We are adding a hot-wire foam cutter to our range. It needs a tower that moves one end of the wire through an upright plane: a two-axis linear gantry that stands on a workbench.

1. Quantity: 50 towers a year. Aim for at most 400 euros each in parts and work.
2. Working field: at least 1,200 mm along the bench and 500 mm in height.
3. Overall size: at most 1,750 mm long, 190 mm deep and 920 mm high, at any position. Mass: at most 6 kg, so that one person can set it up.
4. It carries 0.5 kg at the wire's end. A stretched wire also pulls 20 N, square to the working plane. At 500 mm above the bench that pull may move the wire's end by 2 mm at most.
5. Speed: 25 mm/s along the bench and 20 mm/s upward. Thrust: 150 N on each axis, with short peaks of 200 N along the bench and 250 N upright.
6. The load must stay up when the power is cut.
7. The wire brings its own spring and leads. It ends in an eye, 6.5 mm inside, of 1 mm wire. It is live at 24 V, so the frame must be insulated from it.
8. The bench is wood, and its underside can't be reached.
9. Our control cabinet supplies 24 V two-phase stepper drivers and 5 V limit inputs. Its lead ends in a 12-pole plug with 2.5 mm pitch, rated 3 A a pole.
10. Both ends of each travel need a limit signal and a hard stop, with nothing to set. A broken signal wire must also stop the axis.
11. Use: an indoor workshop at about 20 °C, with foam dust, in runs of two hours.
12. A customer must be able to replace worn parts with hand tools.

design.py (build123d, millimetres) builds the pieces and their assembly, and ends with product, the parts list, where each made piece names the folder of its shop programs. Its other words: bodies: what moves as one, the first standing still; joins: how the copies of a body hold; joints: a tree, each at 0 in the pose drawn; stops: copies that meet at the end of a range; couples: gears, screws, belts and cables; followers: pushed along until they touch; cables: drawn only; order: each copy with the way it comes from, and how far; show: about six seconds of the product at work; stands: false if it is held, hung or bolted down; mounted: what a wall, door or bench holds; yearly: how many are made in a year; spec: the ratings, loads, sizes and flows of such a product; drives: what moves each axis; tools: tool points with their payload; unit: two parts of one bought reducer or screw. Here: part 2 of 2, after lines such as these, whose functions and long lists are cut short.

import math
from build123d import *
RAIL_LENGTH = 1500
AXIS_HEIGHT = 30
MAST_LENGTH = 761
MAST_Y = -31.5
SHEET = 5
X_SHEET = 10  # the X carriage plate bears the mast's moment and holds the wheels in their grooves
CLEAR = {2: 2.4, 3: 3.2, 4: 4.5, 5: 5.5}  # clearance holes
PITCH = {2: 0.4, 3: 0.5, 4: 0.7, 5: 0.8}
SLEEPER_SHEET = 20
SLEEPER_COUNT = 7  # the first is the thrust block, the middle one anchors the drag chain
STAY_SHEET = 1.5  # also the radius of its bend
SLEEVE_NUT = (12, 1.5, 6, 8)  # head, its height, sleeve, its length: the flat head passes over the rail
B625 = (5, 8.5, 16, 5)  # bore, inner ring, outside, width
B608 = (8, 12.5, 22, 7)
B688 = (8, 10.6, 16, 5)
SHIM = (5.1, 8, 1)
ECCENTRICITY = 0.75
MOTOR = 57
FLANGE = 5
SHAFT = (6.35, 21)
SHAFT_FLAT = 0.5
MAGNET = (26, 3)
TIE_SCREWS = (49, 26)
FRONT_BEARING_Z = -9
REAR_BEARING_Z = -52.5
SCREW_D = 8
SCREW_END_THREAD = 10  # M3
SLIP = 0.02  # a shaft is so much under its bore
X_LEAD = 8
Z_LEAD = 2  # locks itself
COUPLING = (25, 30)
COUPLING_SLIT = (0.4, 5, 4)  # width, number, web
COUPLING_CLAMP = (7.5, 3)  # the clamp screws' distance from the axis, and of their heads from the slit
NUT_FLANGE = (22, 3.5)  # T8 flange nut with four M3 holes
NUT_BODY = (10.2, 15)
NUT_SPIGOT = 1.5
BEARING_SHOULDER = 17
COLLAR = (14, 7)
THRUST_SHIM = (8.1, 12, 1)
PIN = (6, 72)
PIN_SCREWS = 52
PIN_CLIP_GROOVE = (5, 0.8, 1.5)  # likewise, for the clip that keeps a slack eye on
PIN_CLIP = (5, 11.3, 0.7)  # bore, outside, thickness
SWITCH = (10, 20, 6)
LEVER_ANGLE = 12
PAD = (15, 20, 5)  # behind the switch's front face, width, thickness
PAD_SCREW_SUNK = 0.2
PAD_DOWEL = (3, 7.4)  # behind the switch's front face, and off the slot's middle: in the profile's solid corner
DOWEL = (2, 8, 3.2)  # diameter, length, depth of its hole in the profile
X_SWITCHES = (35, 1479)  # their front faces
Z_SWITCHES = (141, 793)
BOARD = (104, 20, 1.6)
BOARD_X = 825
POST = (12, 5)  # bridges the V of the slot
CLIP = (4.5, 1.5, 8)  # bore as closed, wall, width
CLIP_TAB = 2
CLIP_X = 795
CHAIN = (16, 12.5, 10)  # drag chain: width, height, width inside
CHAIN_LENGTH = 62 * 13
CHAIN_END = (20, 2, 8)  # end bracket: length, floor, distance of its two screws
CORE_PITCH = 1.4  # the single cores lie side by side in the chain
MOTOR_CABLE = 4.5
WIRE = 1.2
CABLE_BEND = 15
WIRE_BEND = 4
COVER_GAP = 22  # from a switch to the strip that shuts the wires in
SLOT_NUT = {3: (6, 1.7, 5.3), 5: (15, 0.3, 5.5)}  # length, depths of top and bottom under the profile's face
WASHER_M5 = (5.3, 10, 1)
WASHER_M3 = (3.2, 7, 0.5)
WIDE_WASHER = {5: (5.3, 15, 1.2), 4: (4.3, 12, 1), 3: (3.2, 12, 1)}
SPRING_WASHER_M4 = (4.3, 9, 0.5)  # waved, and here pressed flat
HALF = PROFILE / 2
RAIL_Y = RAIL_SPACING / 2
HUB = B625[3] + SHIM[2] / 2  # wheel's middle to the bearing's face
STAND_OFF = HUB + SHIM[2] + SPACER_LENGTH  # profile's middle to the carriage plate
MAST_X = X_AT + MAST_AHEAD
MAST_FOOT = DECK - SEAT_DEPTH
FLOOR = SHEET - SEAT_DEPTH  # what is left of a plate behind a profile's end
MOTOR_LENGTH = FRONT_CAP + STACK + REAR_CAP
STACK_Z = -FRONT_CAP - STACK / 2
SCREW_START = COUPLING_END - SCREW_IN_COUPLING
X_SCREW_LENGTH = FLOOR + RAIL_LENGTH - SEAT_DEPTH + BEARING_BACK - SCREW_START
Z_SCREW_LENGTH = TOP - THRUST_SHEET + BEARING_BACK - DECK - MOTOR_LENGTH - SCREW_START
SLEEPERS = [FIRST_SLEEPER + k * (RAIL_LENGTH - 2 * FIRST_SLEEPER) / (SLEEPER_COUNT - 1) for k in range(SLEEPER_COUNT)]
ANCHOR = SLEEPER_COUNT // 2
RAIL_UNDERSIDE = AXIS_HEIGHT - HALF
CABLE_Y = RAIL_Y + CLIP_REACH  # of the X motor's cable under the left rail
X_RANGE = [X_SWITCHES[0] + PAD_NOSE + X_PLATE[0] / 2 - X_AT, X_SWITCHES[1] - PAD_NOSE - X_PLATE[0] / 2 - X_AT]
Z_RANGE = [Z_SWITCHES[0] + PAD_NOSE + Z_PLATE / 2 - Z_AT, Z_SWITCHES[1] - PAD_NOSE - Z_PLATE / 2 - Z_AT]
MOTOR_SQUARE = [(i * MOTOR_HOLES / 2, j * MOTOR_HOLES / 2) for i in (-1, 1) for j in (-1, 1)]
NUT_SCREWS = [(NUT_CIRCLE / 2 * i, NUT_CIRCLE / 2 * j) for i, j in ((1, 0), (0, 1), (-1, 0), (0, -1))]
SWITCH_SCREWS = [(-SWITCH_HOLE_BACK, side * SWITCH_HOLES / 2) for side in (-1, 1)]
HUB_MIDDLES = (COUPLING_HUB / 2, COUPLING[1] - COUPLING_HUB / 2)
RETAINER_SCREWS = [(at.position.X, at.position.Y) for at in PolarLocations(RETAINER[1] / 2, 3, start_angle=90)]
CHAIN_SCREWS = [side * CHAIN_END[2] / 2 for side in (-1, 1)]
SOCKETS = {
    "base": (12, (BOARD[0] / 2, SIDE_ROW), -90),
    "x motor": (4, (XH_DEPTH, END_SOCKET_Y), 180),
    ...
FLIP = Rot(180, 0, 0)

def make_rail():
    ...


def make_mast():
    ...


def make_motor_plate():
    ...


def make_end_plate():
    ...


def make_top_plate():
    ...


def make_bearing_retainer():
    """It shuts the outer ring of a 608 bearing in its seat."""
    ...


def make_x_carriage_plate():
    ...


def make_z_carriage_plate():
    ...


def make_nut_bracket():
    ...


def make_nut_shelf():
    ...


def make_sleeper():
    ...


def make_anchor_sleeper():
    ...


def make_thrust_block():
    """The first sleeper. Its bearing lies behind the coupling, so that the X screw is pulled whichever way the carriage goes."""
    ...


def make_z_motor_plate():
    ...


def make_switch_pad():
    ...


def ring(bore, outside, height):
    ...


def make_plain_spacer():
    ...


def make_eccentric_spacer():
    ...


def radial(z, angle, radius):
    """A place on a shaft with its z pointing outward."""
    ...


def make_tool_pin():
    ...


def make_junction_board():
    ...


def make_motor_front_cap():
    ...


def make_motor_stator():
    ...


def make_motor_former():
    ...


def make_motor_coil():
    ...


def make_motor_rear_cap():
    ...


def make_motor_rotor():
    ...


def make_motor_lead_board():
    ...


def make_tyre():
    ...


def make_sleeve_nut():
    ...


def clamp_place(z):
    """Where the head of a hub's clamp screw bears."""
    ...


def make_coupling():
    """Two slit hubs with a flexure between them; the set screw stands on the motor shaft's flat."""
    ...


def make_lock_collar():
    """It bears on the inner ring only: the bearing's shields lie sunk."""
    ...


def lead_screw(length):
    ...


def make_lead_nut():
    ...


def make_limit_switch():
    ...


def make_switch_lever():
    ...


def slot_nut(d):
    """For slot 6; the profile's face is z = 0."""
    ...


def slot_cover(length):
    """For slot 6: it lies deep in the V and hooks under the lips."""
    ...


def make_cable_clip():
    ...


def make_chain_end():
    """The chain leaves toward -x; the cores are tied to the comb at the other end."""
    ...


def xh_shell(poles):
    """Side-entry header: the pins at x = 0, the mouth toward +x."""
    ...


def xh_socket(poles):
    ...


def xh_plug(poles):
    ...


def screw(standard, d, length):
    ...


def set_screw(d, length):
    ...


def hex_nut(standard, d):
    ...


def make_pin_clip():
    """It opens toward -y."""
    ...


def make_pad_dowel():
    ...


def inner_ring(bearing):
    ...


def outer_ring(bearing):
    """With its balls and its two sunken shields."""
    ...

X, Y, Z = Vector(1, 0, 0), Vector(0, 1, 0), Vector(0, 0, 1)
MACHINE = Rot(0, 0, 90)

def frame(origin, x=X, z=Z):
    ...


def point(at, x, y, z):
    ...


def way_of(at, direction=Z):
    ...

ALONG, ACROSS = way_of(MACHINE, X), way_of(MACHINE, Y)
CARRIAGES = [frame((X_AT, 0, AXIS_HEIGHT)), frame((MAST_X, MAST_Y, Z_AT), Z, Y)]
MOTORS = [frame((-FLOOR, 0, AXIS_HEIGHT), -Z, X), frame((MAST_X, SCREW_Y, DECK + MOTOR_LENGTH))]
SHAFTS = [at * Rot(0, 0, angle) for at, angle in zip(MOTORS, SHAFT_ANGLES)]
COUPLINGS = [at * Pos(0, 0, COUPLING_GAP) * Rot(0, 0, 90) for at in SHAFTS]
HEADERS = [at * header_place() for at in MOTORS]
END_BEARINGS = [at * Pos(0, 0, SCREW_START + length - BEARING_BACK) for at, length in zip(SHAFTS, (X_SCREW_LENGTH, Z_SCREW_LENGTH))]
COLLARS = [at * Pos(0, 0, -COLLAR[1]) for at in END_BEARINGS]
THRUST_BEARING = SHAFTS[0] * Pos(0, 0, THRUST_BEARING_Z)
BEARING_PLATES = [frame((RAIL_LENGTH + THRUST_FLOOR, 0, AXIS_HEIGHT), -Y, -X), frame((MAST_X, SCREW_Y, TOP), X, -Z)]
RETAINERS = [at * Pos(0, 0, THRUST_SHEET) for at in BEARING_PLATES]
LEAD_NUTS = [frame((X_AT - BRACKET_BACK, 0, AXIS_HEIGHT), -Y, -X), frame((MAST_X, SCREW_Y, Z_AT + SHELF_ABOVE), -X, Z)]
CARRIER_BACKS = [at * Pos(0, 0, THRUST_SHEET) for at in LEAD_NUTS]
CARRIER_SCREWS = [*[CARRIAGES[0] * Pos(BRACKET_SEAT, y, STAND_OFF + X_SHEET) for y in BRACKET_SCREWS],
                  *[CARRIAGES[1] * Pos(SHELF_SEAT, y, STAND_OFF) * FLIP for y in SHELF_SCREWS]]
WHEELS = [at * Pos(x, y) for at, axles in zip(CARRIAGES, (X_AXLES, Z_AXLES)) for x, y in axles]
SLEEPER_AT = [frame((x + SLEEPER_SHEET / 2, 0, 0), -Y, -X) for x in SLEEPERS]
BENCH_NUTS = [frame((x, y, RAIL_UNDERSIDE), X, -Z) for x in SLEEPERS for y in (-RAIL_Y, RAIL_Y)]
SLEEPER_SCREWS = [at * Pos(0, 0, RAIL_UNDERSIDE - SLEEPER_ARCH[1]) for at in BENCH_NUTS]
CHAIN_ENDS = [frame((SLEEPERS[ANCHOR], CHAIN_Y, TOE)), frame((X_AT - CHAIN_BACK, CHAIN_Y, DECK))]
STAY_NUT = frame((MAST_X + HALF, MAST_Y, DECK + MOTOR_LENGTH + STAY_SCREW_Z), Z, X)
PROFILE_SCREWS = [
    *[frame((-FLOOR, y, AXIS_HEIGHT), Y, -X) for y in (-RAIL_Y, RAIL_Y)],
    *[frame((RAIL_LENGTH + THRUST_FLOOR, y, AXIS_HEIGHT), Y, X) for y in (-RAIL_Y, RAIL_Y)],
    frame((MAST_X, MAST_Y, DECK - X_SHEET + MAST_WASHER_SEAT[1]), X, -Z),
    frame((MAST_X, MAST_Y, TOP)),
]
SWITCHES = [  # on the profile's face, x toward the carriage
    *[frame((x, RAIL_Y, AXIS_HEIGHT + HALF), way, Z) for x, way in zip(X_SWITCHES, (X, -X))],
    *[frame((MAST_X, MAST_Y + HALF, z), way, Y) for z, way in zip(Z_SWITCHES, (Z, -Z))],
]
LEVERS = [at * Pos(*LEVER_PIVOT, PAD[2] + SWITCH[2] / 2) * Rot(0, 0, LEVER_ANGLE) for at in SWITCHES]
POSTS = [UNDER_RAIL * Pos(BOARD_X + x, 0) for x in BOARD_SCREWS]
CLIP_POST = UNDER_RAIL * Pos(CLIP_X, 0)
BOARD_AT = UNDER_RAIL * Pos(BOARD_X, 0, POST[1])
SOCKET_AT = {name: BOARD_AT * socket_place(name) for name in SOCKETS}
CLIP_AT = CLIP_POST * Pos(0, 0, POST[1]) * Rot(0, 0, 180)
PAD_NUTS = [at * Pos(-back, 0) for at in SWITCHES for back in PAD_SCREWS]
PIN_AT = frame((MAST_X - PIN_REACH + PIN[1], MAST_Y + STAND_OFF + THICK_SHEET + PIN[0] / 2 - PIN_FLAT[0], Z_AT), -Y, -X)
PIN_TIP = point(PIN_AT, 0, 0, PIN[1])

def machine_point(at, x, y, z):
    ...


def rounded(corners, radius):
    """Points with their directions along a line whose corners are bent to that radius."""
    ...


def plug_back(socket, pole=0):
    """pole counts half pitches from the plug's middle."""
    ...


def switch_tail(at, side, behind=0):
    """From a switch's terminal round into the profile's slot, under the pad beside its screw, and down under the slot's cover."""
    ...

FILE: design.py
def limit_loop(near, far):
    """Two switches in series: the link between them, and the start of each lead to the plug."""
    link = switch_tail(far, 1) + switch_tail(near, -1)[::-1]
    return link, switch_tail(near, 1)[:2], switch_tail(far, -1) + switch_tail(near, 1, behind=6)[:0:-1]


def cable(d, finish, *runs):
    return {"d": d, "finish": finish, "through": [[body, point(MACHINE, *p), way_of(MACHINE, way)] for body, path in runs for p, way in path]}


def x_cables():
    """They lie on the bench under the rear rail, captive in the sleepers' arches."""
    lead, plug = plug_back(HEADERS[0]), plug_back(SOCKET_AT["x motor"])
    bench, clip = MOTOR_CABLE / 2 + 0.1, RAIL_UNDERSIDE - POST[1] - CLIP[0] / 2 - CLIP[1]
    free = SLEEPERS[ANCHOR] + SLEEPER_SHEET / 2  # behind the last sleeper on their way
    motor = [lead, Vector(lead.X, CABLE_Y, lead.Z), Vector(lead.X + 22, CABLE_Y, bench + 12), Vector(-FLOOR - 6, CABLE_Y, bench),
             Vector(free + 4, CABLE_Y, bench), Vector(CLIP_X - 10, CABLE_Y, clip), Vector(CLIP_X + 8, CABLE_Y, clip), plug - X * 6, plug]
    link, *leads = limit_loop(*SWITCHES[:2])
    for corners, pole in zip(leads, (-1, 1)):
        end, x, z = plug_back(SOCKET_AT["x limits"], pole), corners[-1].X, corners[-1].Z
        lane, high, outside = CABLE_Y + (MOTOR_CABLE + WIRE) / 2 + 0.2, bench - pole * CORE_PITCH / 2, end.Y + 7 + pole
        corners += [Vector(x, RAIL_Y + HALF + 6, z), Vector(x, lane, high), Vector(free + 4, lane, high), Vector(CLIP_X, outside, end.Z), Vector(end.X, outside, end.Z), end]
    return [
        cable(MOTOR_CABLE, "black rubber", ("base", rounded(motor, CABLE_BEND))),
        *[cable(WIRE, "black plastic", ("base", rounded(corners, WIRE_BEND))) for corners in (link, *leads)],
    ]


def chain_way(lane=0):
    """The drag chain's middle line, from the carriage round the bight, and on to the fixed end."""
    fixed, moving = [machine_point(at, -CHAIN_END[0] / 2, lane, CHAIN[1] / 2) for at in CHAIN_ENDS]
    radius = (moving.Z - CHAIN[1] / 2) / 2
    bight = Vector((fixed.X + moving.X + math.pi * radius - CHAIN_LENGTH) / 2, moving.Y, moving.Z - radius)
    return [(moving, -X), (bight + Z * radius, -X), (bight - X * radius, -Z), (bight - Z * radius, X)], [(fixed, X)]


def z_cables():
    """Six single cores, four for the motor and two for the limit loop, run through the drag chain and under the board to their plugs."""
    link, *leads = limit_loop(*SWITCHES[2:])
    upper, lower = chain_way()
    cables = [cable(CHAIN[1], "black plastic", ("x carriage", upper), ("base", lower)), cable(WIRE, "black plastic", ("x carriage", rounded(link, WIRE_BEND)))]
    bench = WIRE / 2 + 0.1
    for k in range(6):
        pole, side = 2 * k - 3, 2 * k - 9
        upper, lower = chain_way((k - 2.5) * CORE_PITCH)
        (moving, _), (fixed, _) = upper[0], lower[0]
        start, end = plug_back(HEADERS[1], pole), plug_back(SOCKET_AT["z motor"], -pole)
        head = [start]
        tail = [fixed, fixed + X * (CHAIN_END[0] + 4), Vector(CLIP_X - 15, fixed.Y, bench), Vector(BOARD_X - 15, end.Y, bench)]
        if k < 4:
            tail += [Vector(end.X + 6, end.Y, bench), end + X * 6, end]
        else:
            head, plug = leads[k - 4], plug_back(SOCKET_AT["z limits"], -side)
            x, y = MAST_X + MOTOR / 2 + 2.5 + side, start.Y + 7 + side
            head += [Vector(x, head[-1].Y, head[-1].Z), Vector(x, head[-1].Y, moving.Z), Vector(x, y, moving.Z), Vector(start.X, y, moving.Z)]
            tail += [Vector(plug.X, end.Y, bench), Vector(plug.X, plug.Y + 8, bench), plug + Y * 8, plug]
        head += [Vector(start.X, moving.Y, moving.Z), moving]
        cables.append(cable(WIRE, "black plastic", ("x carriage", rounded(head, WIRE_BEND) + upper[1:]), ("base", rounded(tail, WIRE_BEND))))
    return cables


# ---------------------------------------------------------------- copies and steps of assembly
def copies(piece, *numbers):
    return [f"{piece}-{n}" for n in numbers]


def share(piece, count, n):
    """The copies that belong to the n-th motor, wheel or switch, where each has that count."""
    return copies(piece, *range(count * (n - 1) + 1, count * n + 1))


def shares(counts, n):
    return [name for piece, count in counts.items() for name in share(piece, count, n)]


MOTOR_CASE = {"Motor front cap": 1, "Motor stator": 1, "Motor rear cap": 1, "Motor former": 8, "Motor coil": 8, "Motor lead board": 1,
              "Motor header": 1, "Motor tie screw": 4, "Motor wave washer": 1, "Motor bearing outer": 2}
MOTOR_ROTOR = {"Motor rotor": 1, "Motor magnet": 1, "Motor bearing inner": 2}
SPINDLE = {**MOTOR_ROTOR, "Coupling": 1, "Coupling screw": 1, "Clamp screw": 2, "Lock collar": 1, "Collar screw": 1, "End bearing inner": 1,
           "End washer": 1, "End screw": 1}
END_BEARING_SEAT = {"End bearing outer": 1, "Bearing retainer": 1, "Retainer screw": 3}
WHEEL_INSIDE = {"Wheel bearing outer": 2, "Wheel bearing inner": 2, "Wheel shim": 1}
RUNNING_GEAR = {"Wheel bearing inner": 8, "Wheel shim": 4, "Shim": 8, "Plain spacer": 2, "Eccentric spacer": 2, "Axle washer": 4, "Axle bolt": 4, "Axle nut": 4,
                "Flange screw": 4, "Flange washer": 4, "Flange nut": 4, "Carrier washer": 2, "Carrier screw": 2}
Z_MOTOR_MOUNT = {"Z motor plate": 1, "Z motor screw": 4, "Z motor washer": 4, "Z motor nut": 4, "Stay nut": 1, "Stay washer": 1, "Stay screw": 1}
SWITCH_PAIR = {"Slot nut": 4, "Switch pad": 2, "Pad dowel": 2, "Pad screw": 4, "Limit switch": 2, "Switch screw": 4}
TYRES = shares({"X wheel": 4, "Z wheel": 4}, 1)
TRACKS = copies("Rail", 1, 1, 2, 2) + copies("Mast", 1, 1, 1, 1)
WHEEL_AXES = "xxxxzzzz"
STRIKERS = copies("X carriage plate", 1, 1) + copies("Z carriage plate", 1, 1)
CROSS_MEMBERS = shares({"Thrust block": 1, "Anchor sleeper": 1, "Sleeper": SLEEPER_COUNT - 2}, 1)


def put(names, way, travel):
    return {"put": [names] if isinstance(names, str) else names, "from": way, "travel": travel}


def wheel_group(n):
    return {"group": f"wheel {n}", "steps": [{"put": [TYRES[n - 1], *shares(WHEEL_INSIDE, n)]}]}


def carrier_steps(n, carrier, nut):
    heads, along = way_of(CARRIER_SCREWS[2 * n - 1]), way_of(LEAD_NUTS[n - 1])
    return [
        put(carrier, -heads, 20),
        put(share("Carrier washer", 2, n), heads, 15),
        put(share("Carrier screw", 2, n), heads, 25),
        put(nut, -along, 20),
        put(share("Flange screw", 4, n), -along, 25),
        put(share("Flange washer", 4, n), along, 15),
        put(share("Flange nut", 4, n), along, 15),
    ]


def wheel_steps(n):
    up, wheels = way_of(CARRIAGES[n - 1]), range(4 * n - 3, 4 * n + 1)
    return [
        put(shares({"Plain spacer": 2, "Eccentric spacer": 2}, n), -up, 20),
        put(share("Axle washer", 4, n), up, 15),
        put(share("Axle bolt", 4, n), up, 45),
        put([f"Shim-{2 * k - 1}" for k in wheels], -up, 35),
        *[put(f"@wheel {k}", -up, 35) for k in wheels],
        put([f"Shim-{2 * k}" for k in wheels], -up, 20),
        put(share("Axle nut", 4, n), -up, 20),
    ]


def profile_steps(*numbers):
    out = way_of(PROFILE_SCREWS[numbers[0] - 1])
    return [put(copies(piece, *numbers), out, 50) for piece in ("Profile washer", "Profile screw")]


def switch_steps(n):
    out = way_of(SWITCHES[n - 1])
    return [put(f"Switch pad-{n}", out, 6), put(f"Pad dowel-{n}", out, 12), put(share("Pad screw", 2, n), out, 12), put([f"Limit switch-{n}", f"Switch lever-{n}"], out, 12), put(share("Switch screw", 2, n), out, 12)]


def chain_end_steps(n):
    return [put(f"Chain end-{n}", Z, 20), put(share("Chain screw", 2, n), Z, 20)]


def motor_group(n, *first):
    return {"group": f"motor {n}", "steps": [
        {"put": shares({**MOTOR_CASE, **MOTOR_ROTOR}, n)},
        *first,
        put(f"Coupling-{n}", way_of(SHAFTS[n - 1]), 25),
        put(f"Clamp screw-{2 * n - 1}", way_of(COUPLINGS[n - 1], Y), 20),
        put(f"Coupling screw-{n}", way_of(SHAFTS[n - 1], X), 12),
    ]}


def spindle_steps(n, name, length, plate):
    along = way_of(SHAFTS[n - 1])
    return [
        put(name, along, length + 20),
        put(f"Lock collar-{n}", along, 25),
        put(f"Collar screw-{n}", way_of(SHAFTS[n - 1], -X), 8),
        put(plate, along, 20),
        *profile_steps(*((3, 4) if n == 1 else (6,))),
        put(f"End washer-{n}", along, 10),
        put(f"End screw-{n}", along, 15),
        put(f"Clamp screw-{2 * n}", way_of(COUPLINGS[n - 1], Y), 20),
    ]


def bearing_plate_group(n, name):
    rings, inward = [f"End bearing outer-{n}", f"End bearing inner-{n}"], way_of(RETAINERS[n - 1])
    return {"group": name.lower(), "steps": [
        {"put": [f"{name}-1"]},
        put(rings, inward, 15),
        put(f"Bearing retainer-{n}", inward, 10),
        put(share("Retainer screw", 3, n), inward, 15),
    ]}


def thread(d, start, end, male=False, lead=None, at=(0, 0)):
    return {"male": male, "d": d, "pitch": lead or PITCH[d], "from": [*at, start], "to": [*at, end]}


def slot_thread(d):
    return [thread(d, -SLOT_NUT[d][1], -SLOT_NUT[d][2])]


def nut_threads(lead):
    return [thread(SCREW_D, NUT_SPIGOT, NUT_SPIGOT - NUT_BODY[1], lead=lead)]


def screw_threads(length, lead):
    return [thread(SCREW_D, 0, length, True, lead), thread(3, length, length - SCREW_END_THREAD)]


def placed_thread(d, at, start, end):
    return {**thread(d, start, end), "from": point(at, 0, 0, start), "to": point(at, 0, 0, end)}


def coupling_threads():
    clamps = [placed_thread(4, clamp_place(z), -COUPLING_CLAMP[1] - COUPLING_SLIT[0] / 2, -COUPLING[0] / 2) for z in HUB_MIDDLES]
    return [*clamps, placed_thread(4, radial(HUB_MIDDLES[0], -90, 0), COUPLING[0] / 2, SHAFT[0] / 2)]


def made(folder, material, finish):
    return {"folder": folder, "material": material, "finish": finish}


def bought(name, material, finish, grams, **more):
    return {"bought": name, "material": material, "finish": finish, "grams": grams, **more}


def plated(name):
    return {"bought": name, "finish": "zinc steel"}


STEPPER = "NEMA 23 stepper motor 57 x 55, 1.8 degrees, 2.8 A, 0.9 N m, with JST XH header, for 24 V drivers"
X_SCREW_SET = f"lead screw Tr8x{X_LEAD} (P2), cut to length and tapped M3 at one end, with brass flange nut"
Z_SCREW_SET = f"lead screw Tr8x{Z_LEAD}, cut to length and tapped M3 at one end, with brass flange nut"
V_WHEEL = "solid V wheel 24 x 10.2 for V-slot, acetal, with two 625 ball bearings and their shim"
MICROSWITCH = "long-lever microswitch 20 x 10 x 6, changeover, 30 V 3 A, operating position 12 +-1.5 from its holes"
BLACK_ANODISED = "#2b2b2b anodised aluminium"


if __name__ == "__main__":
    rail, tyre, coupling, collar, retainer = make_rail(), make_tyre(), make_coupling(), make_lock_collar(), make_bearing_retainer()
    plain_spacer, eccentric_spacer, pad, plain_sleeper = make_plain_spacer(), make_eccentric_spacer(), make_switch_pad(), make_sleeper()
    front_cap, stator, rear_cap, rotor = make_motor_front_cap(), make_motor_stator(), make_motor_rear_cap(), make_motor_rotor()
    former, coil, header, lead_board = make_motor_former(), make_motor_coil(), xh_shell(4), make_motor_lead_board()
    magnet, wave_washer = ring(B608[0] + 2, *MAGNET), ring(BEARING_SHOULDER, B608[2] - 0.4, 0.5)
    lead_nut, switch, lever, chain_end = make_lead_nut(), make_limit_switch(), make_switch_lever(), make_chain_end()
    slot_nut_m3, slot_nut_m5, shim, post = slot_nut(3), slot_nut(5), ring(*SHIM), ring(CLEAR[3], *POST)
    inner_625, outer_625, inner_608, outer_608 = inner_ring(B625), outer_ring(B625), inner_ring(B608), outer_ring(B608)
    washer_m3, washer_m5, spring_washer = ring(*WASHER_M3), ring(*WASHER_M5), ring(*SPRING_WASHER_M4)
    wide_washer = {d: ring(*sizes) for d, sizes in WIDE_WASHER.items()}
    axle_bolt, axle_nut = screw("ISO7380", 5, 35), hex_nut("ISO10511", 5)
    profile_screw, tie_screw, carrier_screw = screw("ISO7380", 5, 20), screw("ISO7045", 3, 50), screw("ISO7380", 4, 20)
    x_motor_screw, x_motor_nut = screw("ISO7045", 4, 20), hex_nut("ISO10511", 4)
    z_motor_screw, z_motor_nut = screw("ISO7045", 4, 65), make_sleeve_nut()
    pad_screw, pad_dowel, switch_screw = screw("ISO10642", 3, 10), make_pad_dowel(), screw("ISO4762", 2, 8)
    flange_screw, flange_nut, pin_screw = screw("ISO4762", 3, 18), hex_nut("ISO4032", 3), screw("ISO4762", 3, 10)
    button_m3 = {length: screw("ISO7380", 3, length) for length in (8, 10, 12)}
    clamp_screw, coupling_screw, collar_screw = screw("ISO4762", 4, 10), set_screw(4, 8), set_screw(4, 4)
    poles = [at * Rot(0, 0, 45 * k) for at in MOTORS for k in range(8)]
    motor_bearings = [at * Pos(0, 0, z) for at in MOTORS for z in (FRONT_BEARING_Z, REAR_BEARING_Z)]
    pin_seats = [CARRIAGES[1] * Pos(0, side * PIN_SCREWS / 2, STAND_OFF) * FLIP for side in (-1, 1)]

    assembly = Compound(children=[
        *[frame((0, y, AXIS_HEIGHT), Y, X) * rail for y in (-RAIL_Y, RAIL_Y)],  # Rail
        frame((-FLOOR, 0, AXIS_HEIGHT), Y, X) * make_motor_plate(),  # Motor plate-1
        BEARING_PLATES[0] * make_end_plate(),  # End plate-1
        CARRIAGES[0] * Pos(0, 0, STAND_OFF) * make_x_carriage_plate(),  # X carriage plate-1
        CARRIAGES[1] * Pos(0, 0, STAND_OFF) * make_z_carriage_plate(),  # Z carriage plate-1
        frame((MAST_X, MAST_Y, MAST_FOOT)) * make_mast(),  # Mast-1
        BEARING_PLATES[1] * make_top_plate(),  # Top plate-1
        *[at * wide_washer[5] for at in PROFILE_SCREWS],  # Profile washer
        *[at * Pos(0, 0, WIDE_WASHER[5][2]) * profile_screw for at in PROFILE_SCREWS],  # Profile screw
        SLEEPER_AT[0] * make_thrust_block(),  # Thrust block-1
        SLEEPER_AT[ANCHOR] * make_anchor_sleeper(),  # Anchor sleeper-1
        *[at * plain_sleeper for at in SLEEPER_AT[1:ANCHOR] + SLEEPER_AT[ANCHOR + 1:]],  # Sleeper
        *[at * slot_nut_m5 for at in BENCH_NUTS],  # Bench nut
        *[at * wide_washer[5] for at in SLEEPER_SCREWS],  # Sleeper washer
        *[at * Pos(0, 0, WIDE_WASHER[5][2]) * profile_screw for at in SLEEPER_SCREWS],  # Sleeper screw
        PIN_AT * make_tool_pin(),  # Tool pin-1
        *[at * washer_m3 for at in pin_seats],  # Pin washer
        *[at * Pos(0, 0, WASHER_M3[2]) * pin_screw for at in pin_seats],  # Pin screw
        PIN_AT * Pos(0, 0, PIN[1] - PIN_CLIP_GROOVE[2] - PIN_CLIP[2]) * make_pin_clip(),  # Pin clip-1

        *[at * tyre for at in WHEELS[:4]],  # X wheel
        *[at * tyre for at in WHEELS[4:]],  # Z wheel
        *[at * Pos(0, 0, z) * outer_625 for at in WHEELS for z in (-HUB, SHIM[2] / 2)],  # Wheel bearing outer
        *[at * Pos(0, 0, z) * inner_625 for at in WHEELS for z in (-HUB, SHIM[2] / 2)],  # Wheel bearing inner
        *[at * Pos(0, 0, -SHIM[2] / 2) * shim for at in WHEELS],  # Wheel shim
        *[at * Pos(0, 0, z) * shim for at in WHEELS for z in (HUB, -HUB - SHIM[2])],  # Shim
        *[WHEELS[k] * Pos(0, 0, STAND_OFF) * plain_spacer for k in (0, 1, 4, 5)],  # Plain spacer
        *[WHEELS[k] * Pos(ECCENTRICITY, 0, STAND_OFF) * eccentric_spacer for k in (2, 3, 6, 7)],  # Eccentric spacer
        *[at * Pos(0, 0, STAND_OFF + SHEET) * washer_m5 for at in WHEELS],  # Axle washer
        *[at * Pos(0, 0, STAND_OFF + SHEET + WASHER_M5[2]) * axle_bolt for at in WHEELS],  # Axle bolt
        *[at * Pos(0, 0, -HUB - SHIM[2]) * FLIP * axle_nut for at in WHEELS],  # Axle nut

        *[at * front_cap for at in MOTORS],  # Motor front cap
        *[at * stator for at in MOTORS],  # Motor stator
        *[at * rear_cap for at in MOTORS],  # Motor rear cap
        *[at * former for at in poles],  # Motor former
        *[at * coil for at in poles],  # Motor coil
        *[at * lead_board for at in MOTORS],  # Motor lead board
        *[at * header for at in HEADERS],  # Motor header
        *[at * Pos(0, 0, -2.5) * spot * tie_screw for at in MOTORS for spot in GridLocations(*TIE_SCREWS, 2, 2)],  # Motor tie screw
        *[at * Pos(0, 0, REAR_BEARING_Z - 0.5) * wave_washer for at in MOTORS],  # Motor wave washer
        *[at * outer_608 for at in motor_bearings],  # Motor bearing outer
        *[at * inner_608 for at in motor_bearings],  # Motor bearing inner
        *[at * rotor for at in SHAFTS],  # Motor rotor
        *[at * Pos(0, 0, STACK_Z - MAGNET[1] / 2) * magnet for at in SHAFTS],  # Motor magnet
        *[MOTORS[0] * Pos(x, y, SHEET) * wide_washer[4] for x, y in MOTOR_SQUARE],  # X motor washer
        *[MOTORS[0] * Pos(x, y, SHEET + WIDE_WASHER[4][2]) * x_motor_screw for x, y in MOTOR_SQUARE],  # X motor screw
        *[MOTORS[0] * Pos(x, y, -FLANGE) * FLIP * x_motor_nut for x, y in MOTOR_SQUARE],  # X motor nut
        MOTORS[1] * make_z_motor_plate(),  # Z motor plate-1
        *[MOTORS[1] * Pos(x, y, STAY_SHEET) * spring_washer for x, y in MOTOR_SQUARE],  # Z motor washer
        *[MOTORS[1] * Pos(x, y, STAY_SHEET + SPRING_WASHER_M4[2]) * z_motor_screw for x, y in MOTOR_SQUARE],  # Z motor screw
        *[MOTORS[1] * Pos(x, y, -MOTOR_LENGTH - X_SHEET) * z_motor_nut for x, y in MOTOR_SQUARE],  # Z motor nut
        STAY_NUT * slot_nut_m5,  # Stay nut-1
        STAY_NUT * Pos(0, 0, STAY_SHEET) * washer_m5,  # Stay washer-1
        STAY_NUT * Pos(0, 0, STAY_SHEET + WASHER_M5[2]) * screw("ISO7380", 5, 8),  # Stay screw-1

        *[at * coupling for at in COUPLINGS],  # Coupling
        *[at * clamp_place(z) * clamp_screw for at in COUPLINGS for z in HUB_MIDDLES],  # Clamp screw
        *[at * radial(HUB_MIDDLES[0], -90, SHAFT[0] / 2 - SHAFT_FLAT + 8) * coupling_screw for at in COUPLINGS],  # Coupling screw
        SHAFTS[0] * Pos(0, 0, SCREW_START) * lead_screw(X_SCREW_LENGTH),  # X lead screw-1
        SHAFTS[1] * Pos(0, 0, SCREW_START) * lead_screw(Z_SCREW_LENGTH),  # Z lead screw-1
        LEAD_NUTS[0] * lead_nut,  # X lead nut-1
        LEAD_NUTS[1] * lead_nut,  # Z lead nut-1
        CARRIER_BACKS[0] * Rot(0, 180, 0) * make_nut_bracket(),  # Nut bracket-1
        CARRIER_BACKS[1] * Rot(0, 180, 0) * make_nut_shelf(),  # Nut shelf-1
        *[at * wide_washer[4] for at in CARRIER_SCREWS],  # Carrier washer
        *[at * Pos(0, 0, WIDE_WASHER[4][2]) * carrier_screw for at in CARRIER_SCREWS],  # Carrier screw
        *[at * Pos(x, y, -NUT_FLANGE[1]) * FLIP * flange_screw for at in LEAD_NUTS for x, y in NUT_SCREWS],  # Flange screw
        *[at * Pos(x, y) * washer_m3 for at in CARRIER_BACKS for x, y in NUT_SCREWS],  # Flange washer
        *[at * Pos(x, y, WASHER_M3[2]) * flange_nut for at in CARRIER_BACKS for x, y in NUT_SCREWS],  # Flange nut
        *[at * outer_608 for at in END_BEARINGS],  # End bearing outer
        *[at * inner_608 for at in END_BEARINGS],  # End bearing inner
        *[at * retainer for at in RETAINERS],  # Bearing retainer
        *[at * Pos(x, y, STAY_SHEET) * button_m3[10] for at in RETAINERS for x, y in RETAINER_SCREWS],  # Retainer screw
        *[at * Pos(0, 0, B608[3]) * wide_washer[3] for at in END_BEARINGS],  # End washer
        *[at * Pos(0, 0, B608[3] + WIDE_WASHER[3][2]) * button_m3[8] for at in END_BEARINGS],  # End screw
        *[at * collar for at in COLLARS],  # Lock collar
        *[at * radial(COLLAR[1] / 2, 180, (SCREW_D - SLIP) / 2 + 4) * collar_screw for at in COLLARS],  # Collar screw
        THRUST_BEARING * outer_ring(B688),  # Thrust bearing outer-1
        THRUST_BEARING * inner_ring(B688),  # Thrust bearing inner-1
        THRUST_BEARING * FLIP * ring(*THRUST_SHIM),  # Thrust shim-1

        *[at * pad for at in SWITCHES],  # Switch pad
        *[at * Pos(0, 0, PAD[2] - PAD_SCREW_SUNK) * pad_screw for at in PAD_NUTS],  # Pad screw
        *[at * Pos(-PAD_DOWEL[0], PAD_DOWEL[1], -DOWEL[2]) * pad_dowel for at in SWITCHES],  # Pad dowel
        *[at * Pos(0, 0, PAD[2]) * switch for at in SWITCHES],  # Limit switch
        *[at * lever for at in LEVERS],  # Switch lever
        *[at * Pos(x, y, PAD[2] + SWITCH[2]) * switch_screw for at in SWITCHES for x, y in SWITCH_SCREWS],  # Switch screw
        *[at * slot_nut_m3 for at in (*PAD_NUTS, *POSTS, CLIP_POST)],  # Slot nut
        SWITCHES[0] * Pos(COVER_GAP, 0) * slot_cover(X_SWITCHES[1] - X_SWITCHES[0] - 2 * COVER_GAP),  # Rail slot cover-1
        SWITCHES[2] * Pos(COVER_GAP, 0) * slot_cover(Z_SWITCHES[1] - Z_SWITCHES[0] - 2 * COVER_GAP),  # Mast slot cover-1
        *[at * post for at in POSTS],  # Board post
        BOARD_AT * make_junction_board(),  # Junction board-1
        *[at * Pos(0, 0, POST[1] + BOARD[2]) * button_m3[12] for at in POSTS],  # Board screw
        SOCKET_AT["base"] * xh_socket(12),  # Base connector-1
        *[SOCKET_AT[name] * xh_socket(4) for name in ("x motor", "z motor")],  # Motor socket
        *[at * xh_plug(4) for at in (SOCKET_AT["x motor"], SOCKET_AT["z motor"], *HEADERS)],  # Motor plug
        *[SOCKET_AT[name] * xh_socket(2) for name in ("x limits", "z limits")],  # Limit socket
        *[SOCKET_AT[name] * xh_plug(2) for name in ("x limits", "z limits")],  # Limit plug
        CLIP_POST * post,  # Clip post-1
        CLIP_AT * make_cable_clip(),  # Cable clip-1
        CLIP_AT * Pos(0, 0, CLIP_TAB) * button_m3[12],  # Clip screw-1
        *[at * chain_end for at in CHAIN_ENDS],  # Chain end
        *[at * Pos(x, 0, CHAIN_END[1]) * button_m3[8] for at in CHAIN_ENDS for x in CHAIN_SCREWS],  # Chain screw
    ])

product = {
    "name": "Two-axis lead-screw gantry",
    "yearly": 50,
    "pieces": {
        "Rail": made("rail", "aluminium 6063-T6", BLACK_ANODISED),
        "Mast": made("mast", "aluminium 6063-T6", BLACK_ANODISED),
        "Motor plate": made("motor_plate", "acrylic", "clear"),
        "End plate": made("end_plate", "acrylic", "clear"),
        "Top plate": made("top_plate", "acrylic", "clear"),
        "X carriage plate": made("x_carriage_plate", "acrylic", "clear"),
        "Z carriage plate": made("z_carriage_plate", "acrylic", "clear"),
        "Nut bracket": made("nut_bracket", "acrylic", "clear"),
        "Nut shelf": made("nut_shelf", "acrylic", "clear"),
        "Sleeper": made("sleeper", "acrylic", "clear"),
        "Anchor sleeper": made("anchor_sleeper", "acrylic", "clear"),
        "Thrust block": made("thrust_block", "acrylic", "clear"),
        "Z motor plate": made("z_motor_plate", "stainless steel 304", "stainless steel"),
        "Bearing retainer": made("bearing_retainer", "stainless steel 304", "stainless steel"),
        # Stock spacers have no sleeve through the plate, and would let the axle bolts crush it
        "Plain spacer": made("plain_spacer", "aluminium 6061-T6", "aluminium"),
        "Eccentric spacer": made("eccentric_spacer", "stainless steel 303", "stainless steel"),
        "Tool pin": made("tool_pin", "stainless steel 303", "stainless steel"),
        "Switch pad": made("switch_pad", "mild steel S235", "blackened steel"),
        "Junction board": made("junction_board", "FR4", "green plastic"),

        "Motor front cap": bought(STEPPER, "aluminium", "#85837e paint", 58),
        "Motor stator": bought(STEPPER, "steel", "#1a1a1a paint", 280),
        "Motor rear cap": bought(STEPPER, "aluminium", "#85837e paint", 46),
        "Motor former": bought(STEPPER, "PA6", "white plastic", 0.4),
        "Motor coil": bought(STEPPER, "copper", "copper", 8),
        "Motor lead board": bought(STEPPER, "FR4", "green plastic", 0.5),
        "Motor header": bought(STEPPER, "PA6", "white plastic", 0.7),
        "Motor tie screw": bought(STEPPER, "steel", "zinc steel", 3),
        "Motor wave washer": bought(STEPPER, "steel", "steel", 0.4),
        "Motor bearing outer": bought(STEPPER, "steel", "steel", 9),
        "Motor bearing inner": bought(STEPPER, "steel", "steel", 3),
        "Motor rotor": bought(STEPPER, "steel", "steel", 155),
        "Motor magnet": bought(STEPPER, "steel", "nickel", 10),
        "X lead screw": bought(X_SCREW_SET, "steel", "#55565a steel", 455, threads=screw_threads(X_SCREW_LENGTH, X_LEAD)),
        "X lead nut": bought(X_SCREW_SET, "brass", "brass", 13, threads=nut_threads(X_LEAD)),
        "Z lead screw": bought(Z_SCREW_SET, "steel", "#55565a steel", 210, threads=screw_threads(Z_SCREW_LENGTH, Z_LEAD)),
        "Z lead nut": bought(Z_SCREW_SET, "brass", "brass", 13, threads=nut_threads(Z_LEAD)),
        "Coupling": bought("flexible clamp coupling 25 x 30, bores 6.35 and 8", "aluminium", "aluminium", 30, threads=coupling_threads()),
        "Lock collar": bought("lock collar 8 x 14 x 7, M4", "steel", "zinc steel", 5, threads=[placed_thread(4, radial(COLLAR[1] / 2, 180, 0), COLLAR[0] / 2, SCREW_D / 2)]),
        "X wheel": bought(V_WHEEL, "acetal (POM)", "#c8c8c6 plastic", 3.3),
        "Z wheel": bought(V_WHEEL, "acetal (POM)", "black plastic", 3.3),
        "Wheel bearing outer": bought(V_WHEEL, "steel", "steel", 3.6),
        "Wheel bearing inner": bought(V_WHEEL, "steel", "steel", 1.4),
        "Wheel shim": bought(V_WHEEL, "steel", "steel", 0.2),
        "Shim": bought("precision shim washer 5 x 8 x 1", "steel", "steel", 0.2),
        "Thrust shim": bought("precision shim washer 8 x 12 x 1", "steel", "steel", 0.5),
        "Thrust bearing outer": {"bought": "BEARING 688"},
        "Thrust bearing inner": {"bought": "BEARING 688"},
        "End bearing outer": {"bought": "BEARING 608"},
        "End bearing inner": {"bought": "BEARING 608"},
        "Limit switch": bought(MICROSWITCH, "PA6", "black plastic", 2),
        "Switch lever": bought(MICROSWITCH, "stainless steel", "stainless steel", 0.3),
        "Base connector": bought("JST XH socket, 12 poles, 3 A, for the controller's lead: 24 V motor phases, 5 V and limit inputs", "PA6", "white plastic", 2),
        "Motor socket": bought("JST XH socket, 4 poles, 3 A", "PA6", "white plastic", 0.7),
        "Motor plug": bought("JST XH plug, 4 poles, 3 A", "PA6", "white plastic", 0.5),
        "Limit socket": bought("JST XH socket, 2 poles, 3 A", "PA6", "white plastic", 0.4),
        "Limit plug": bought("JST XH plug, 2 poles, 3 A", "PA6", "white plastic", 0.3),
        "Chain end": bought("end bracket of a drag chain 10 x 10, R18, 62 links of 13", "PA6", "black plastic", 2),
        "Cable clip": bought("nylon P-clip for 4.5 cable", "PA6", "black plastic", 0.5),
        "Board post": bought("nylon spacer 3.2 x 12 x 5", "PA6", "black plastic", 0.6),
        "Clip post": bought("nylon spacer 3.2 x 12 x 5", "PA6", "black plastic", 0.6),
        "Slot nut": bought("hammer nut M3 for slot 6", "steel", "zinc steel", 1.2, threads=slot_thread(3)),
        "Stay nut": bought("sliding slot nut M5 for slot 6", "steel", "zinc steel", 3.5, threads=slot_thread(5)),
        "Bench nut": bought("sliding slot nut M5 for slot 6", "steel", "zinc steel", 3.5, threads=slot_thread(5)),
        "Rail slot cover": bought("cover strip for slot 6, cut for the rail", "PP", "black plastic", 7, flexible=True),
        "Mast slot cover": bought("cover strip for slot 6, cut for the mast", "PP", "black plastic", 3, flexible=True),

        # Screws that have no locknut or spring washer come with a dry locking patch, since liquid locker crazes acrylic
        # On acrylic, M5 takes 1.2 N m and M4 0.6 N m: 8 to 9 MPa under the wide washers and the sleeve nuts. M3 takes 0.2 N m.
        "Profile screw": plated("ISO7380 M5x20"),
        "Sleeper screw": plated("ISO7380 M5x20"),
        "Carrier screw": plated("ISO7380 M4x20"),
        **{name: bought("wide washer ISO 7093 M5", "steel", "zinc steel", 1.4) for name in ("Profile washer", "Sleeper washer")},
        **{name: bought("wide washer ISO 7093 M4", "steel", "zinc steel", 0.8) for name in ("X motor washer", "Carrier washer")},
        "End washer": bought("fender washer 3.2 x 12 x 1", "steel", "zinc steel", 0.8),
        "End screw": plated("ISO7380 M3x8"),
        "Retainer screw": plated("ISO7380 M3x10"),
        "Axle bolt": plated("ISO7380 M5x35"),
        "Axle washer": plated("ISO7089 M5"),
        "Axle nut": plated("ISO10511 M5"),
        "X motor screw": plated("ISO7045 M4x20"),
        "X motor nut": plated("ISO10511 M4"),
        "Z motor screw": bought("pan head screw DIN 7985 M4x65", "steel", "zinc steel", 6, threads=[thread(4, 0, -65, male=True)]),
        "Z motor nut": bought("flat-head sleeve nut M4 x 8, head 12, slotted", "steel", "zinc steel", 2.1, threads=[thread(4, SLEEVE_NUT[3], -SLEEVE_NUT[1] / 2)]),
        "Z motor washer": plated("DIN137 M4"),
        "Stay screw": plated("ISO7380 M5x8"),
        "Stay washer": plated("ISO7089 M5"),
        "Flange screw": plated("ISO4762 M3x18"),
        "Flange washer": plated("ISO7089 M3"),
        "Flange nut": plated("ISO4032 M3"),
        "Clamp screw": plated("ISO4762 M4x10"),
        "Coupling screw": plated("ISO4026 M4x8"),
        "Collar screw": plated("ISO4026 M4x4"),
        "Pin screw": plated("ISO4762 M3x10"),
        "Pin washer": plated("ISO7089 M3"),
        "Pin clip": bought("retaining washer DIN 6799 5, for a 6 mm pin", "stainless steel", "stainless steel", 0.3),
        "Pad screw": plated("ISO10642 M3x10"),
        "Pad dowel": bought("dowel pin ISO 2338 2 x 8", "steel", "steel", 0.2),
        "Switch screw": plated("ISO4762 M2x8"),
        "Board screw": plated("ISO7380 M3x12"),
        "Clip screw": plated("ISO7380 M3x12"),
        "Chain screw": plated("ISO7380 M3x8"),
    },
    "bodies": {
        "base": ["Rail-1", "Rail-2", "Motor plate-1", "End plate-1"],
        "x carriage": ["X carriage plate-1", "Nut bracket-1", "X lead nut-1", *shares(RUNNING_GEAR, 1), "Mast-1", "Top plate-1",
                       *copies("Profile screw", 5, 6), *copies("Profile washer", 5, 6), *shares(END_BEARING_SEAT, 2), *shares(MOTOR_CASE, 2),
                       *shares(SWITCH_PAIR, 2), *shares(Z_MOTOR_MOUNT, 1), "Mast slot cover-1", "Motor plug-4", "Chain end-2", *share("Chain screw", 2, 2)],
        "z carriage": ["Z carriage plate-1", "Nut shelf-1", "Z lead nut-1", *shares(RUNNING_GEAR, 2), "Tool pin-1",
                       *shares({"Pin washer": 2, "Pin screw": 2, "Pin clip": 1}, 1)],
        "x screw": ["X lead screw-1", *shares(SPINDLE, 1), "Thrust bearing inner-1", "Thrust shim-1"],
        "z screw": ["Z lead screw-1", *shares(SPINDLE, 2)],
        **{f"wheel {n}": [name, *share("Wheel bearing outer", 2, n)] for n, name in enumerate(TYRES, 1)},
        **{f"lever {n}": [f"Switch lever-{n}"] for n in (1, 2, 3, 4)},
    },
    "joins": [
        *[[f"Coupling-{n}", shaft, "clamp"] for n, axis in enumerate("XZ", 1) for shaft in (f"Motor rotor-{n}", f"{axis} lead screw-1")],
        *[[name, "Junction board-1", "solder"] for name in ("Base connector-1", *shares({"Motor socket": 2, "Limit socket": 2}, 1))],
        *[[f"{kind} plug-{n}", f"{kind} socket-{n}", "snap"] for kind in ("Motor", "Limit") for n in (1, 2)],
        *[[f"Motor plug-{n + 2}", f"Motor header-{n}", "snap"] for n in (1, 2)],
        ["Rail slot cover-1", "Rail-2", "snap"],
        ["Mast slot cover-1", "Mast-1", "snap"],
        ["Pin clip-1", "Tool pin-1", "snap"],
    ],

    "joints": [
        {"name": "x", "type": "slide", "on": "base", "moves": "x carriage", "at": CARRIAGES[0].position, "axis": ALONG, "range": X_RANGE},
        {"name": "z", "type": "slide", "on": "x carriage", "moves": "z carriage", "at": CARRIAGES[1].position, "axis": Z, "range": Z_RANGE},
        {"name": "x screw", "type": "hinge", "on": "base", "moves": "x screw", "at": SHAFTS[0].position, "axis": ALONG},
        {"name": "z screw", "type": "hinge", "on": "x carriage", "moves": "z screw", "at": SHAFTS[1].position, "axis": Z},
        *[{"name": f"wheel {n}", "type": "hinge", "on": f"{axis} carriage", "moves": f"wheel {n}",
           "at": at.position, "axis": way_of(at)} for n, (at, axis) in enumerate(zip(WHEELS, WHEEL_AXES), 1)],
        *[{"name": f"lever {n}", "type": "hinge", "on": "base" if n <= 2 else "x carriage", "moves": f"lever {n}",
           "at": at.position, "axis": way_of(at), "range": [-LEVER_ANGLE, 0]} for n, at in enumerate(LEVERS, 1)],
    ],
    # A switch trips 10.5 to 13.5 from its holes, and its steel pad stops the carriage at 9.8, so nothing needs setting.
    "stops": [{"joint": joint, "at": end, "between": [plate, f"Switch pad-{n}"]}
              for n, (joint, end, plate) in enumerate(zip("xxzz", X_RANGE + Z_RANGE, STRIKERS), 1)],
    "followers": [{"joint": f"lever {n}", "between": [f"Switch lever-{n}", plate], "toward": 1} for n, plate in enumerate(STRIKERS, 1)],
    "couples": [
        {"follows": "x screw", "drive": "x", "ratio": -360 / X_LEAD, "between": ["X lead screw-1", "X lead nut-1"], "unit": True},
        {"follows": "z screw", "drive": "z", "ratio": -360 / Z_LEAD, "between": ["Z lead screw-1", "Z lead nut-1"], "unit": True},
        # The wheels only idle. The eccentrics, which stand as set, press them into the V, and the rails against the sleepers' lips
        *[{"follows": f"wheel {n}", "drive": axis, "between": [track, name], "friction": True}
          for n, (name, track, axis) in enumerate(zip(TYRES, TRACKS, WHEEL_AXES), 1)],
    ],
    # The drivers are set below the motors' 2.8 A, which would heat them to 90 C on their acrylic plates.
    #   X at 2 A, 57 C: 0.5 N m running and 0.64 N m holding, through an 8 mm lead at 40 %
    #   Z at 1 A, 33 C: 0.2 N m running and 0.32 N m holding, through a 2 mm lead at 25 %
    # No thrust reaches a motor: the end bearings take it both ways, and the thrust block takes the X screw's pull toward the far end.
    "drives": [
        {"joint": "x", "by": ["Motor stator-1", "Motor rotor-1"], "rated": 150, "peak": 200, "speed": 25, "brake": False},
        {"joint": "z", "by": ["Motor stator-2", "Motor rotor-2"], "rated": 150, "peak": 250, "speed": 20, "brake": False},
    ],
    "tools": [{"on": "Tool pin-1", "at": PIN_TIP, "payload_kg": 0.5}],
    # The controller has a cabinet of its own: a fused and earthed 24 V 10 A supply, two stepper drivers, the wire's heater output,
    # and a latching stop button that cuts the 24 V of drivers and heater.
    # The hot wire is the tool: it brings its own spring and its own leads from that output (24 V, 4 A at most), and the acrylic insulates the pin.
    # The controller's lead plugs into the base connector of the junction board:
    #   X driver, 24 V, 2 A a phase: poles 1 to 4, motor socket 1, 4 x 0.34 mm2 cable to the X motor's header
    #   Z driver, 24 V, 1 A a phase: poles 9 to 12, motor socket 2, four high-flex cores of 0.25 mm2 through the drag chain to the Z motor's header
    #   X limit input: pole 5, limit socket 1, three wires through the normally closed switches 1 and 2
    #   Z limit input: pole 8, limit socket 2, three wires through the normally closed switches 3 and 4, two of them through the drag chain
    "cables": x_cables() + z_cables(),
    # The wires go in before the slot covers. Eccentrics and flange screws are tightened last of all, with each carriage run up to its motor,
    # the X eccentrics 0.4 in from the wheels' first touch, and the X coupling is pushed against the thrust shim while it is clamped
    "order": [
        *[wheel_group(n) for n in range(1, len(TYRES) + 1)],
        bearing_plate_group(1, "End plate"),
        bearing_plate_group(2, "Top plate"),
        {"group": "thrust block", "steps": [
            {"put": ["Thrust block-1"]},
            put(["Thrust bearing outer-1", "Thrust bearing inner-1"], -ALONG, 25),
            put("Thrust shim-1", -ALONG, 25),
        ]},
        motor_group(1),
        motor_group(2, put("Z motor plate-1", Z, 25)),
        {"group": "board", "steps": [
            {"put": ["Junction board-1"]},
            put("Base connector-1", -Z, 10),
            put(shares({"Motor socket": 2, "Limit socket": 2}, 1), -Z, 10),
        ]},
        {"group": "slide", "steps": [
            {"put": ["Z carriage plate-1"]},
            *carrier_steps(2, "Nut shelf-1", "Z lead nut-1"),
            *wheel_steps(2),
            put("Tool pin-1", -ALONG, 70),
            put(share("Pin washer", 2, 1), -ACROSS, 35),
            put(share("Pin screw", 2, 1), -ACROSS, 45),
            put("Pin clip-1", Z, 15),
        ]},
        {"group": "tower", "steps": [
            {"put": ["X carriage plate-1"]},
            *wheel_steps(1),
            put("Mast-1", Z, 20),
            *profile_steps(5),
            put("Stay nut-1", Z, MAST_LENGTH),
            put(share("Slot nut", 2, 3), Z, MAST_LENGTH),
            *switch_steps(3),
            put("Mast slot cover-1", ACROSS, 8),
            {"put": ["@motor 2"], "path": [Z * 4, ACROSS * 120]},
            put(share("Z motor nut", 4, 1), -Z, 35),
            put(share("Z motor washer", 4, 1), Z, 10),
            put(share("Z motor screw", 4, 1), Z, 70),
            put("Stay washer-1", ALONG, 25),
            put("Stay screw-1", ALONG, 25),
            *carrier_steps(1, "Nut bracket-1", "X lead nut-1"),
            *chain_end_steps(2),
            put("@slide", Z, MAST_LENGTH),
            put(share("Slot nut", 2, 4), Z, 30),
            *switch_steps(4),
            *spindle_steps(2, "Z lead screw-1", Z_SCREW_LENGTH, "@top plate"),
        ]},
        {"put": ["Motor plate-1"]},
        put(["Rail-1", "Rail-2"], ALONG, 20),
        *profile_steps(1, 2),
        put([*copies("Slot nut", 1, 2, 9, 10, 11), *share("Bench nut", 2 * SLEEPER_COUNT, 1)], ALONG, RAIL_LENGTH),
        put("@motor 1", -ALONG, 50),
        put(share("X motor washer", 4, 1), ALONG, 10),
        put(share("X motor screw", 4, 1), ALONG, 30),
        put(share("X motor nut", 4, 1), -ALONG, 60),
        put("@thrust block", -Z, 50),
        put(CROSS_MEMBERS[1:], -Z, 30),
        put(share("Sleeper washer", 2 * SLEEPER_COUNT, 1), -Z, 15),
        put(share("Sleeper screw", 2 * SLEEPER_COUNT, 1), -Z, 30),
        *chain_end_steps(1),
        put(share("Board post", 2, 1), -Z, 20),
        put("@board", -Z, 20),
        put(share("Board screw", 2, 1), -Z, 25),
        put("Clip post-1", -Z, 20),
        put("Cable clip-1", -Z, 20),
        put("Clip screw-1", -Z, 25),
        *switch_steps(1),
        put("Rail slot cover-1", Z, 8),
        put("@tower", ALONG, RAIL_LENGTH),
        put(share("Slot nut", 2, 2), ALONG, 30),
        *switch_steps(2),
        *spindle_steps(1, "X lead screw-1", X_SCREW_LENGTH, "@end plate"),
        *[put(plug, way_of(SOCKET_AT[name], X), 8) for plug, name in zip(shares({"Motor plug": 2, "Limit plug": 2}, 1), list(SOCKETS)[1:])],
        put(copies("Motor plug", 3, 4), ACROSS, 8),
    ],
    "show": [{"move": {"x": x, "z": z}, "seconds": seconds} for x, z, seconds in (
        (0, 280, 0.7), (540, -120, 1.4), (30, -20, 1), (-140, -60, 0.4), (-190, -120, 0.3), (30, -170, 0.5), (540, -120, 1), (0, 0, 1))],
    "spec": {
        "grams": 4900,
        "volts": 24,
        "mates": [["Motor plate-1", "NEMA 23"]],
        # The pin carries half a wire bow, or the pull of a wire that is stretched from tower to tower
        "loads": [{"on": "Tool pin-1", "newtons": 5, "way": -Z, "at": PIN_TIP}, {"on": "Tool pin-1", "newtons": 20, "way": ACROSS, "at": PIN_TIP}],
    },
    # The wire's pull would tip the stage, so each sleeper is bolted to the bench through its two holes
    "stands": False,
    "mounted": CROSS_MEMBERS,
}
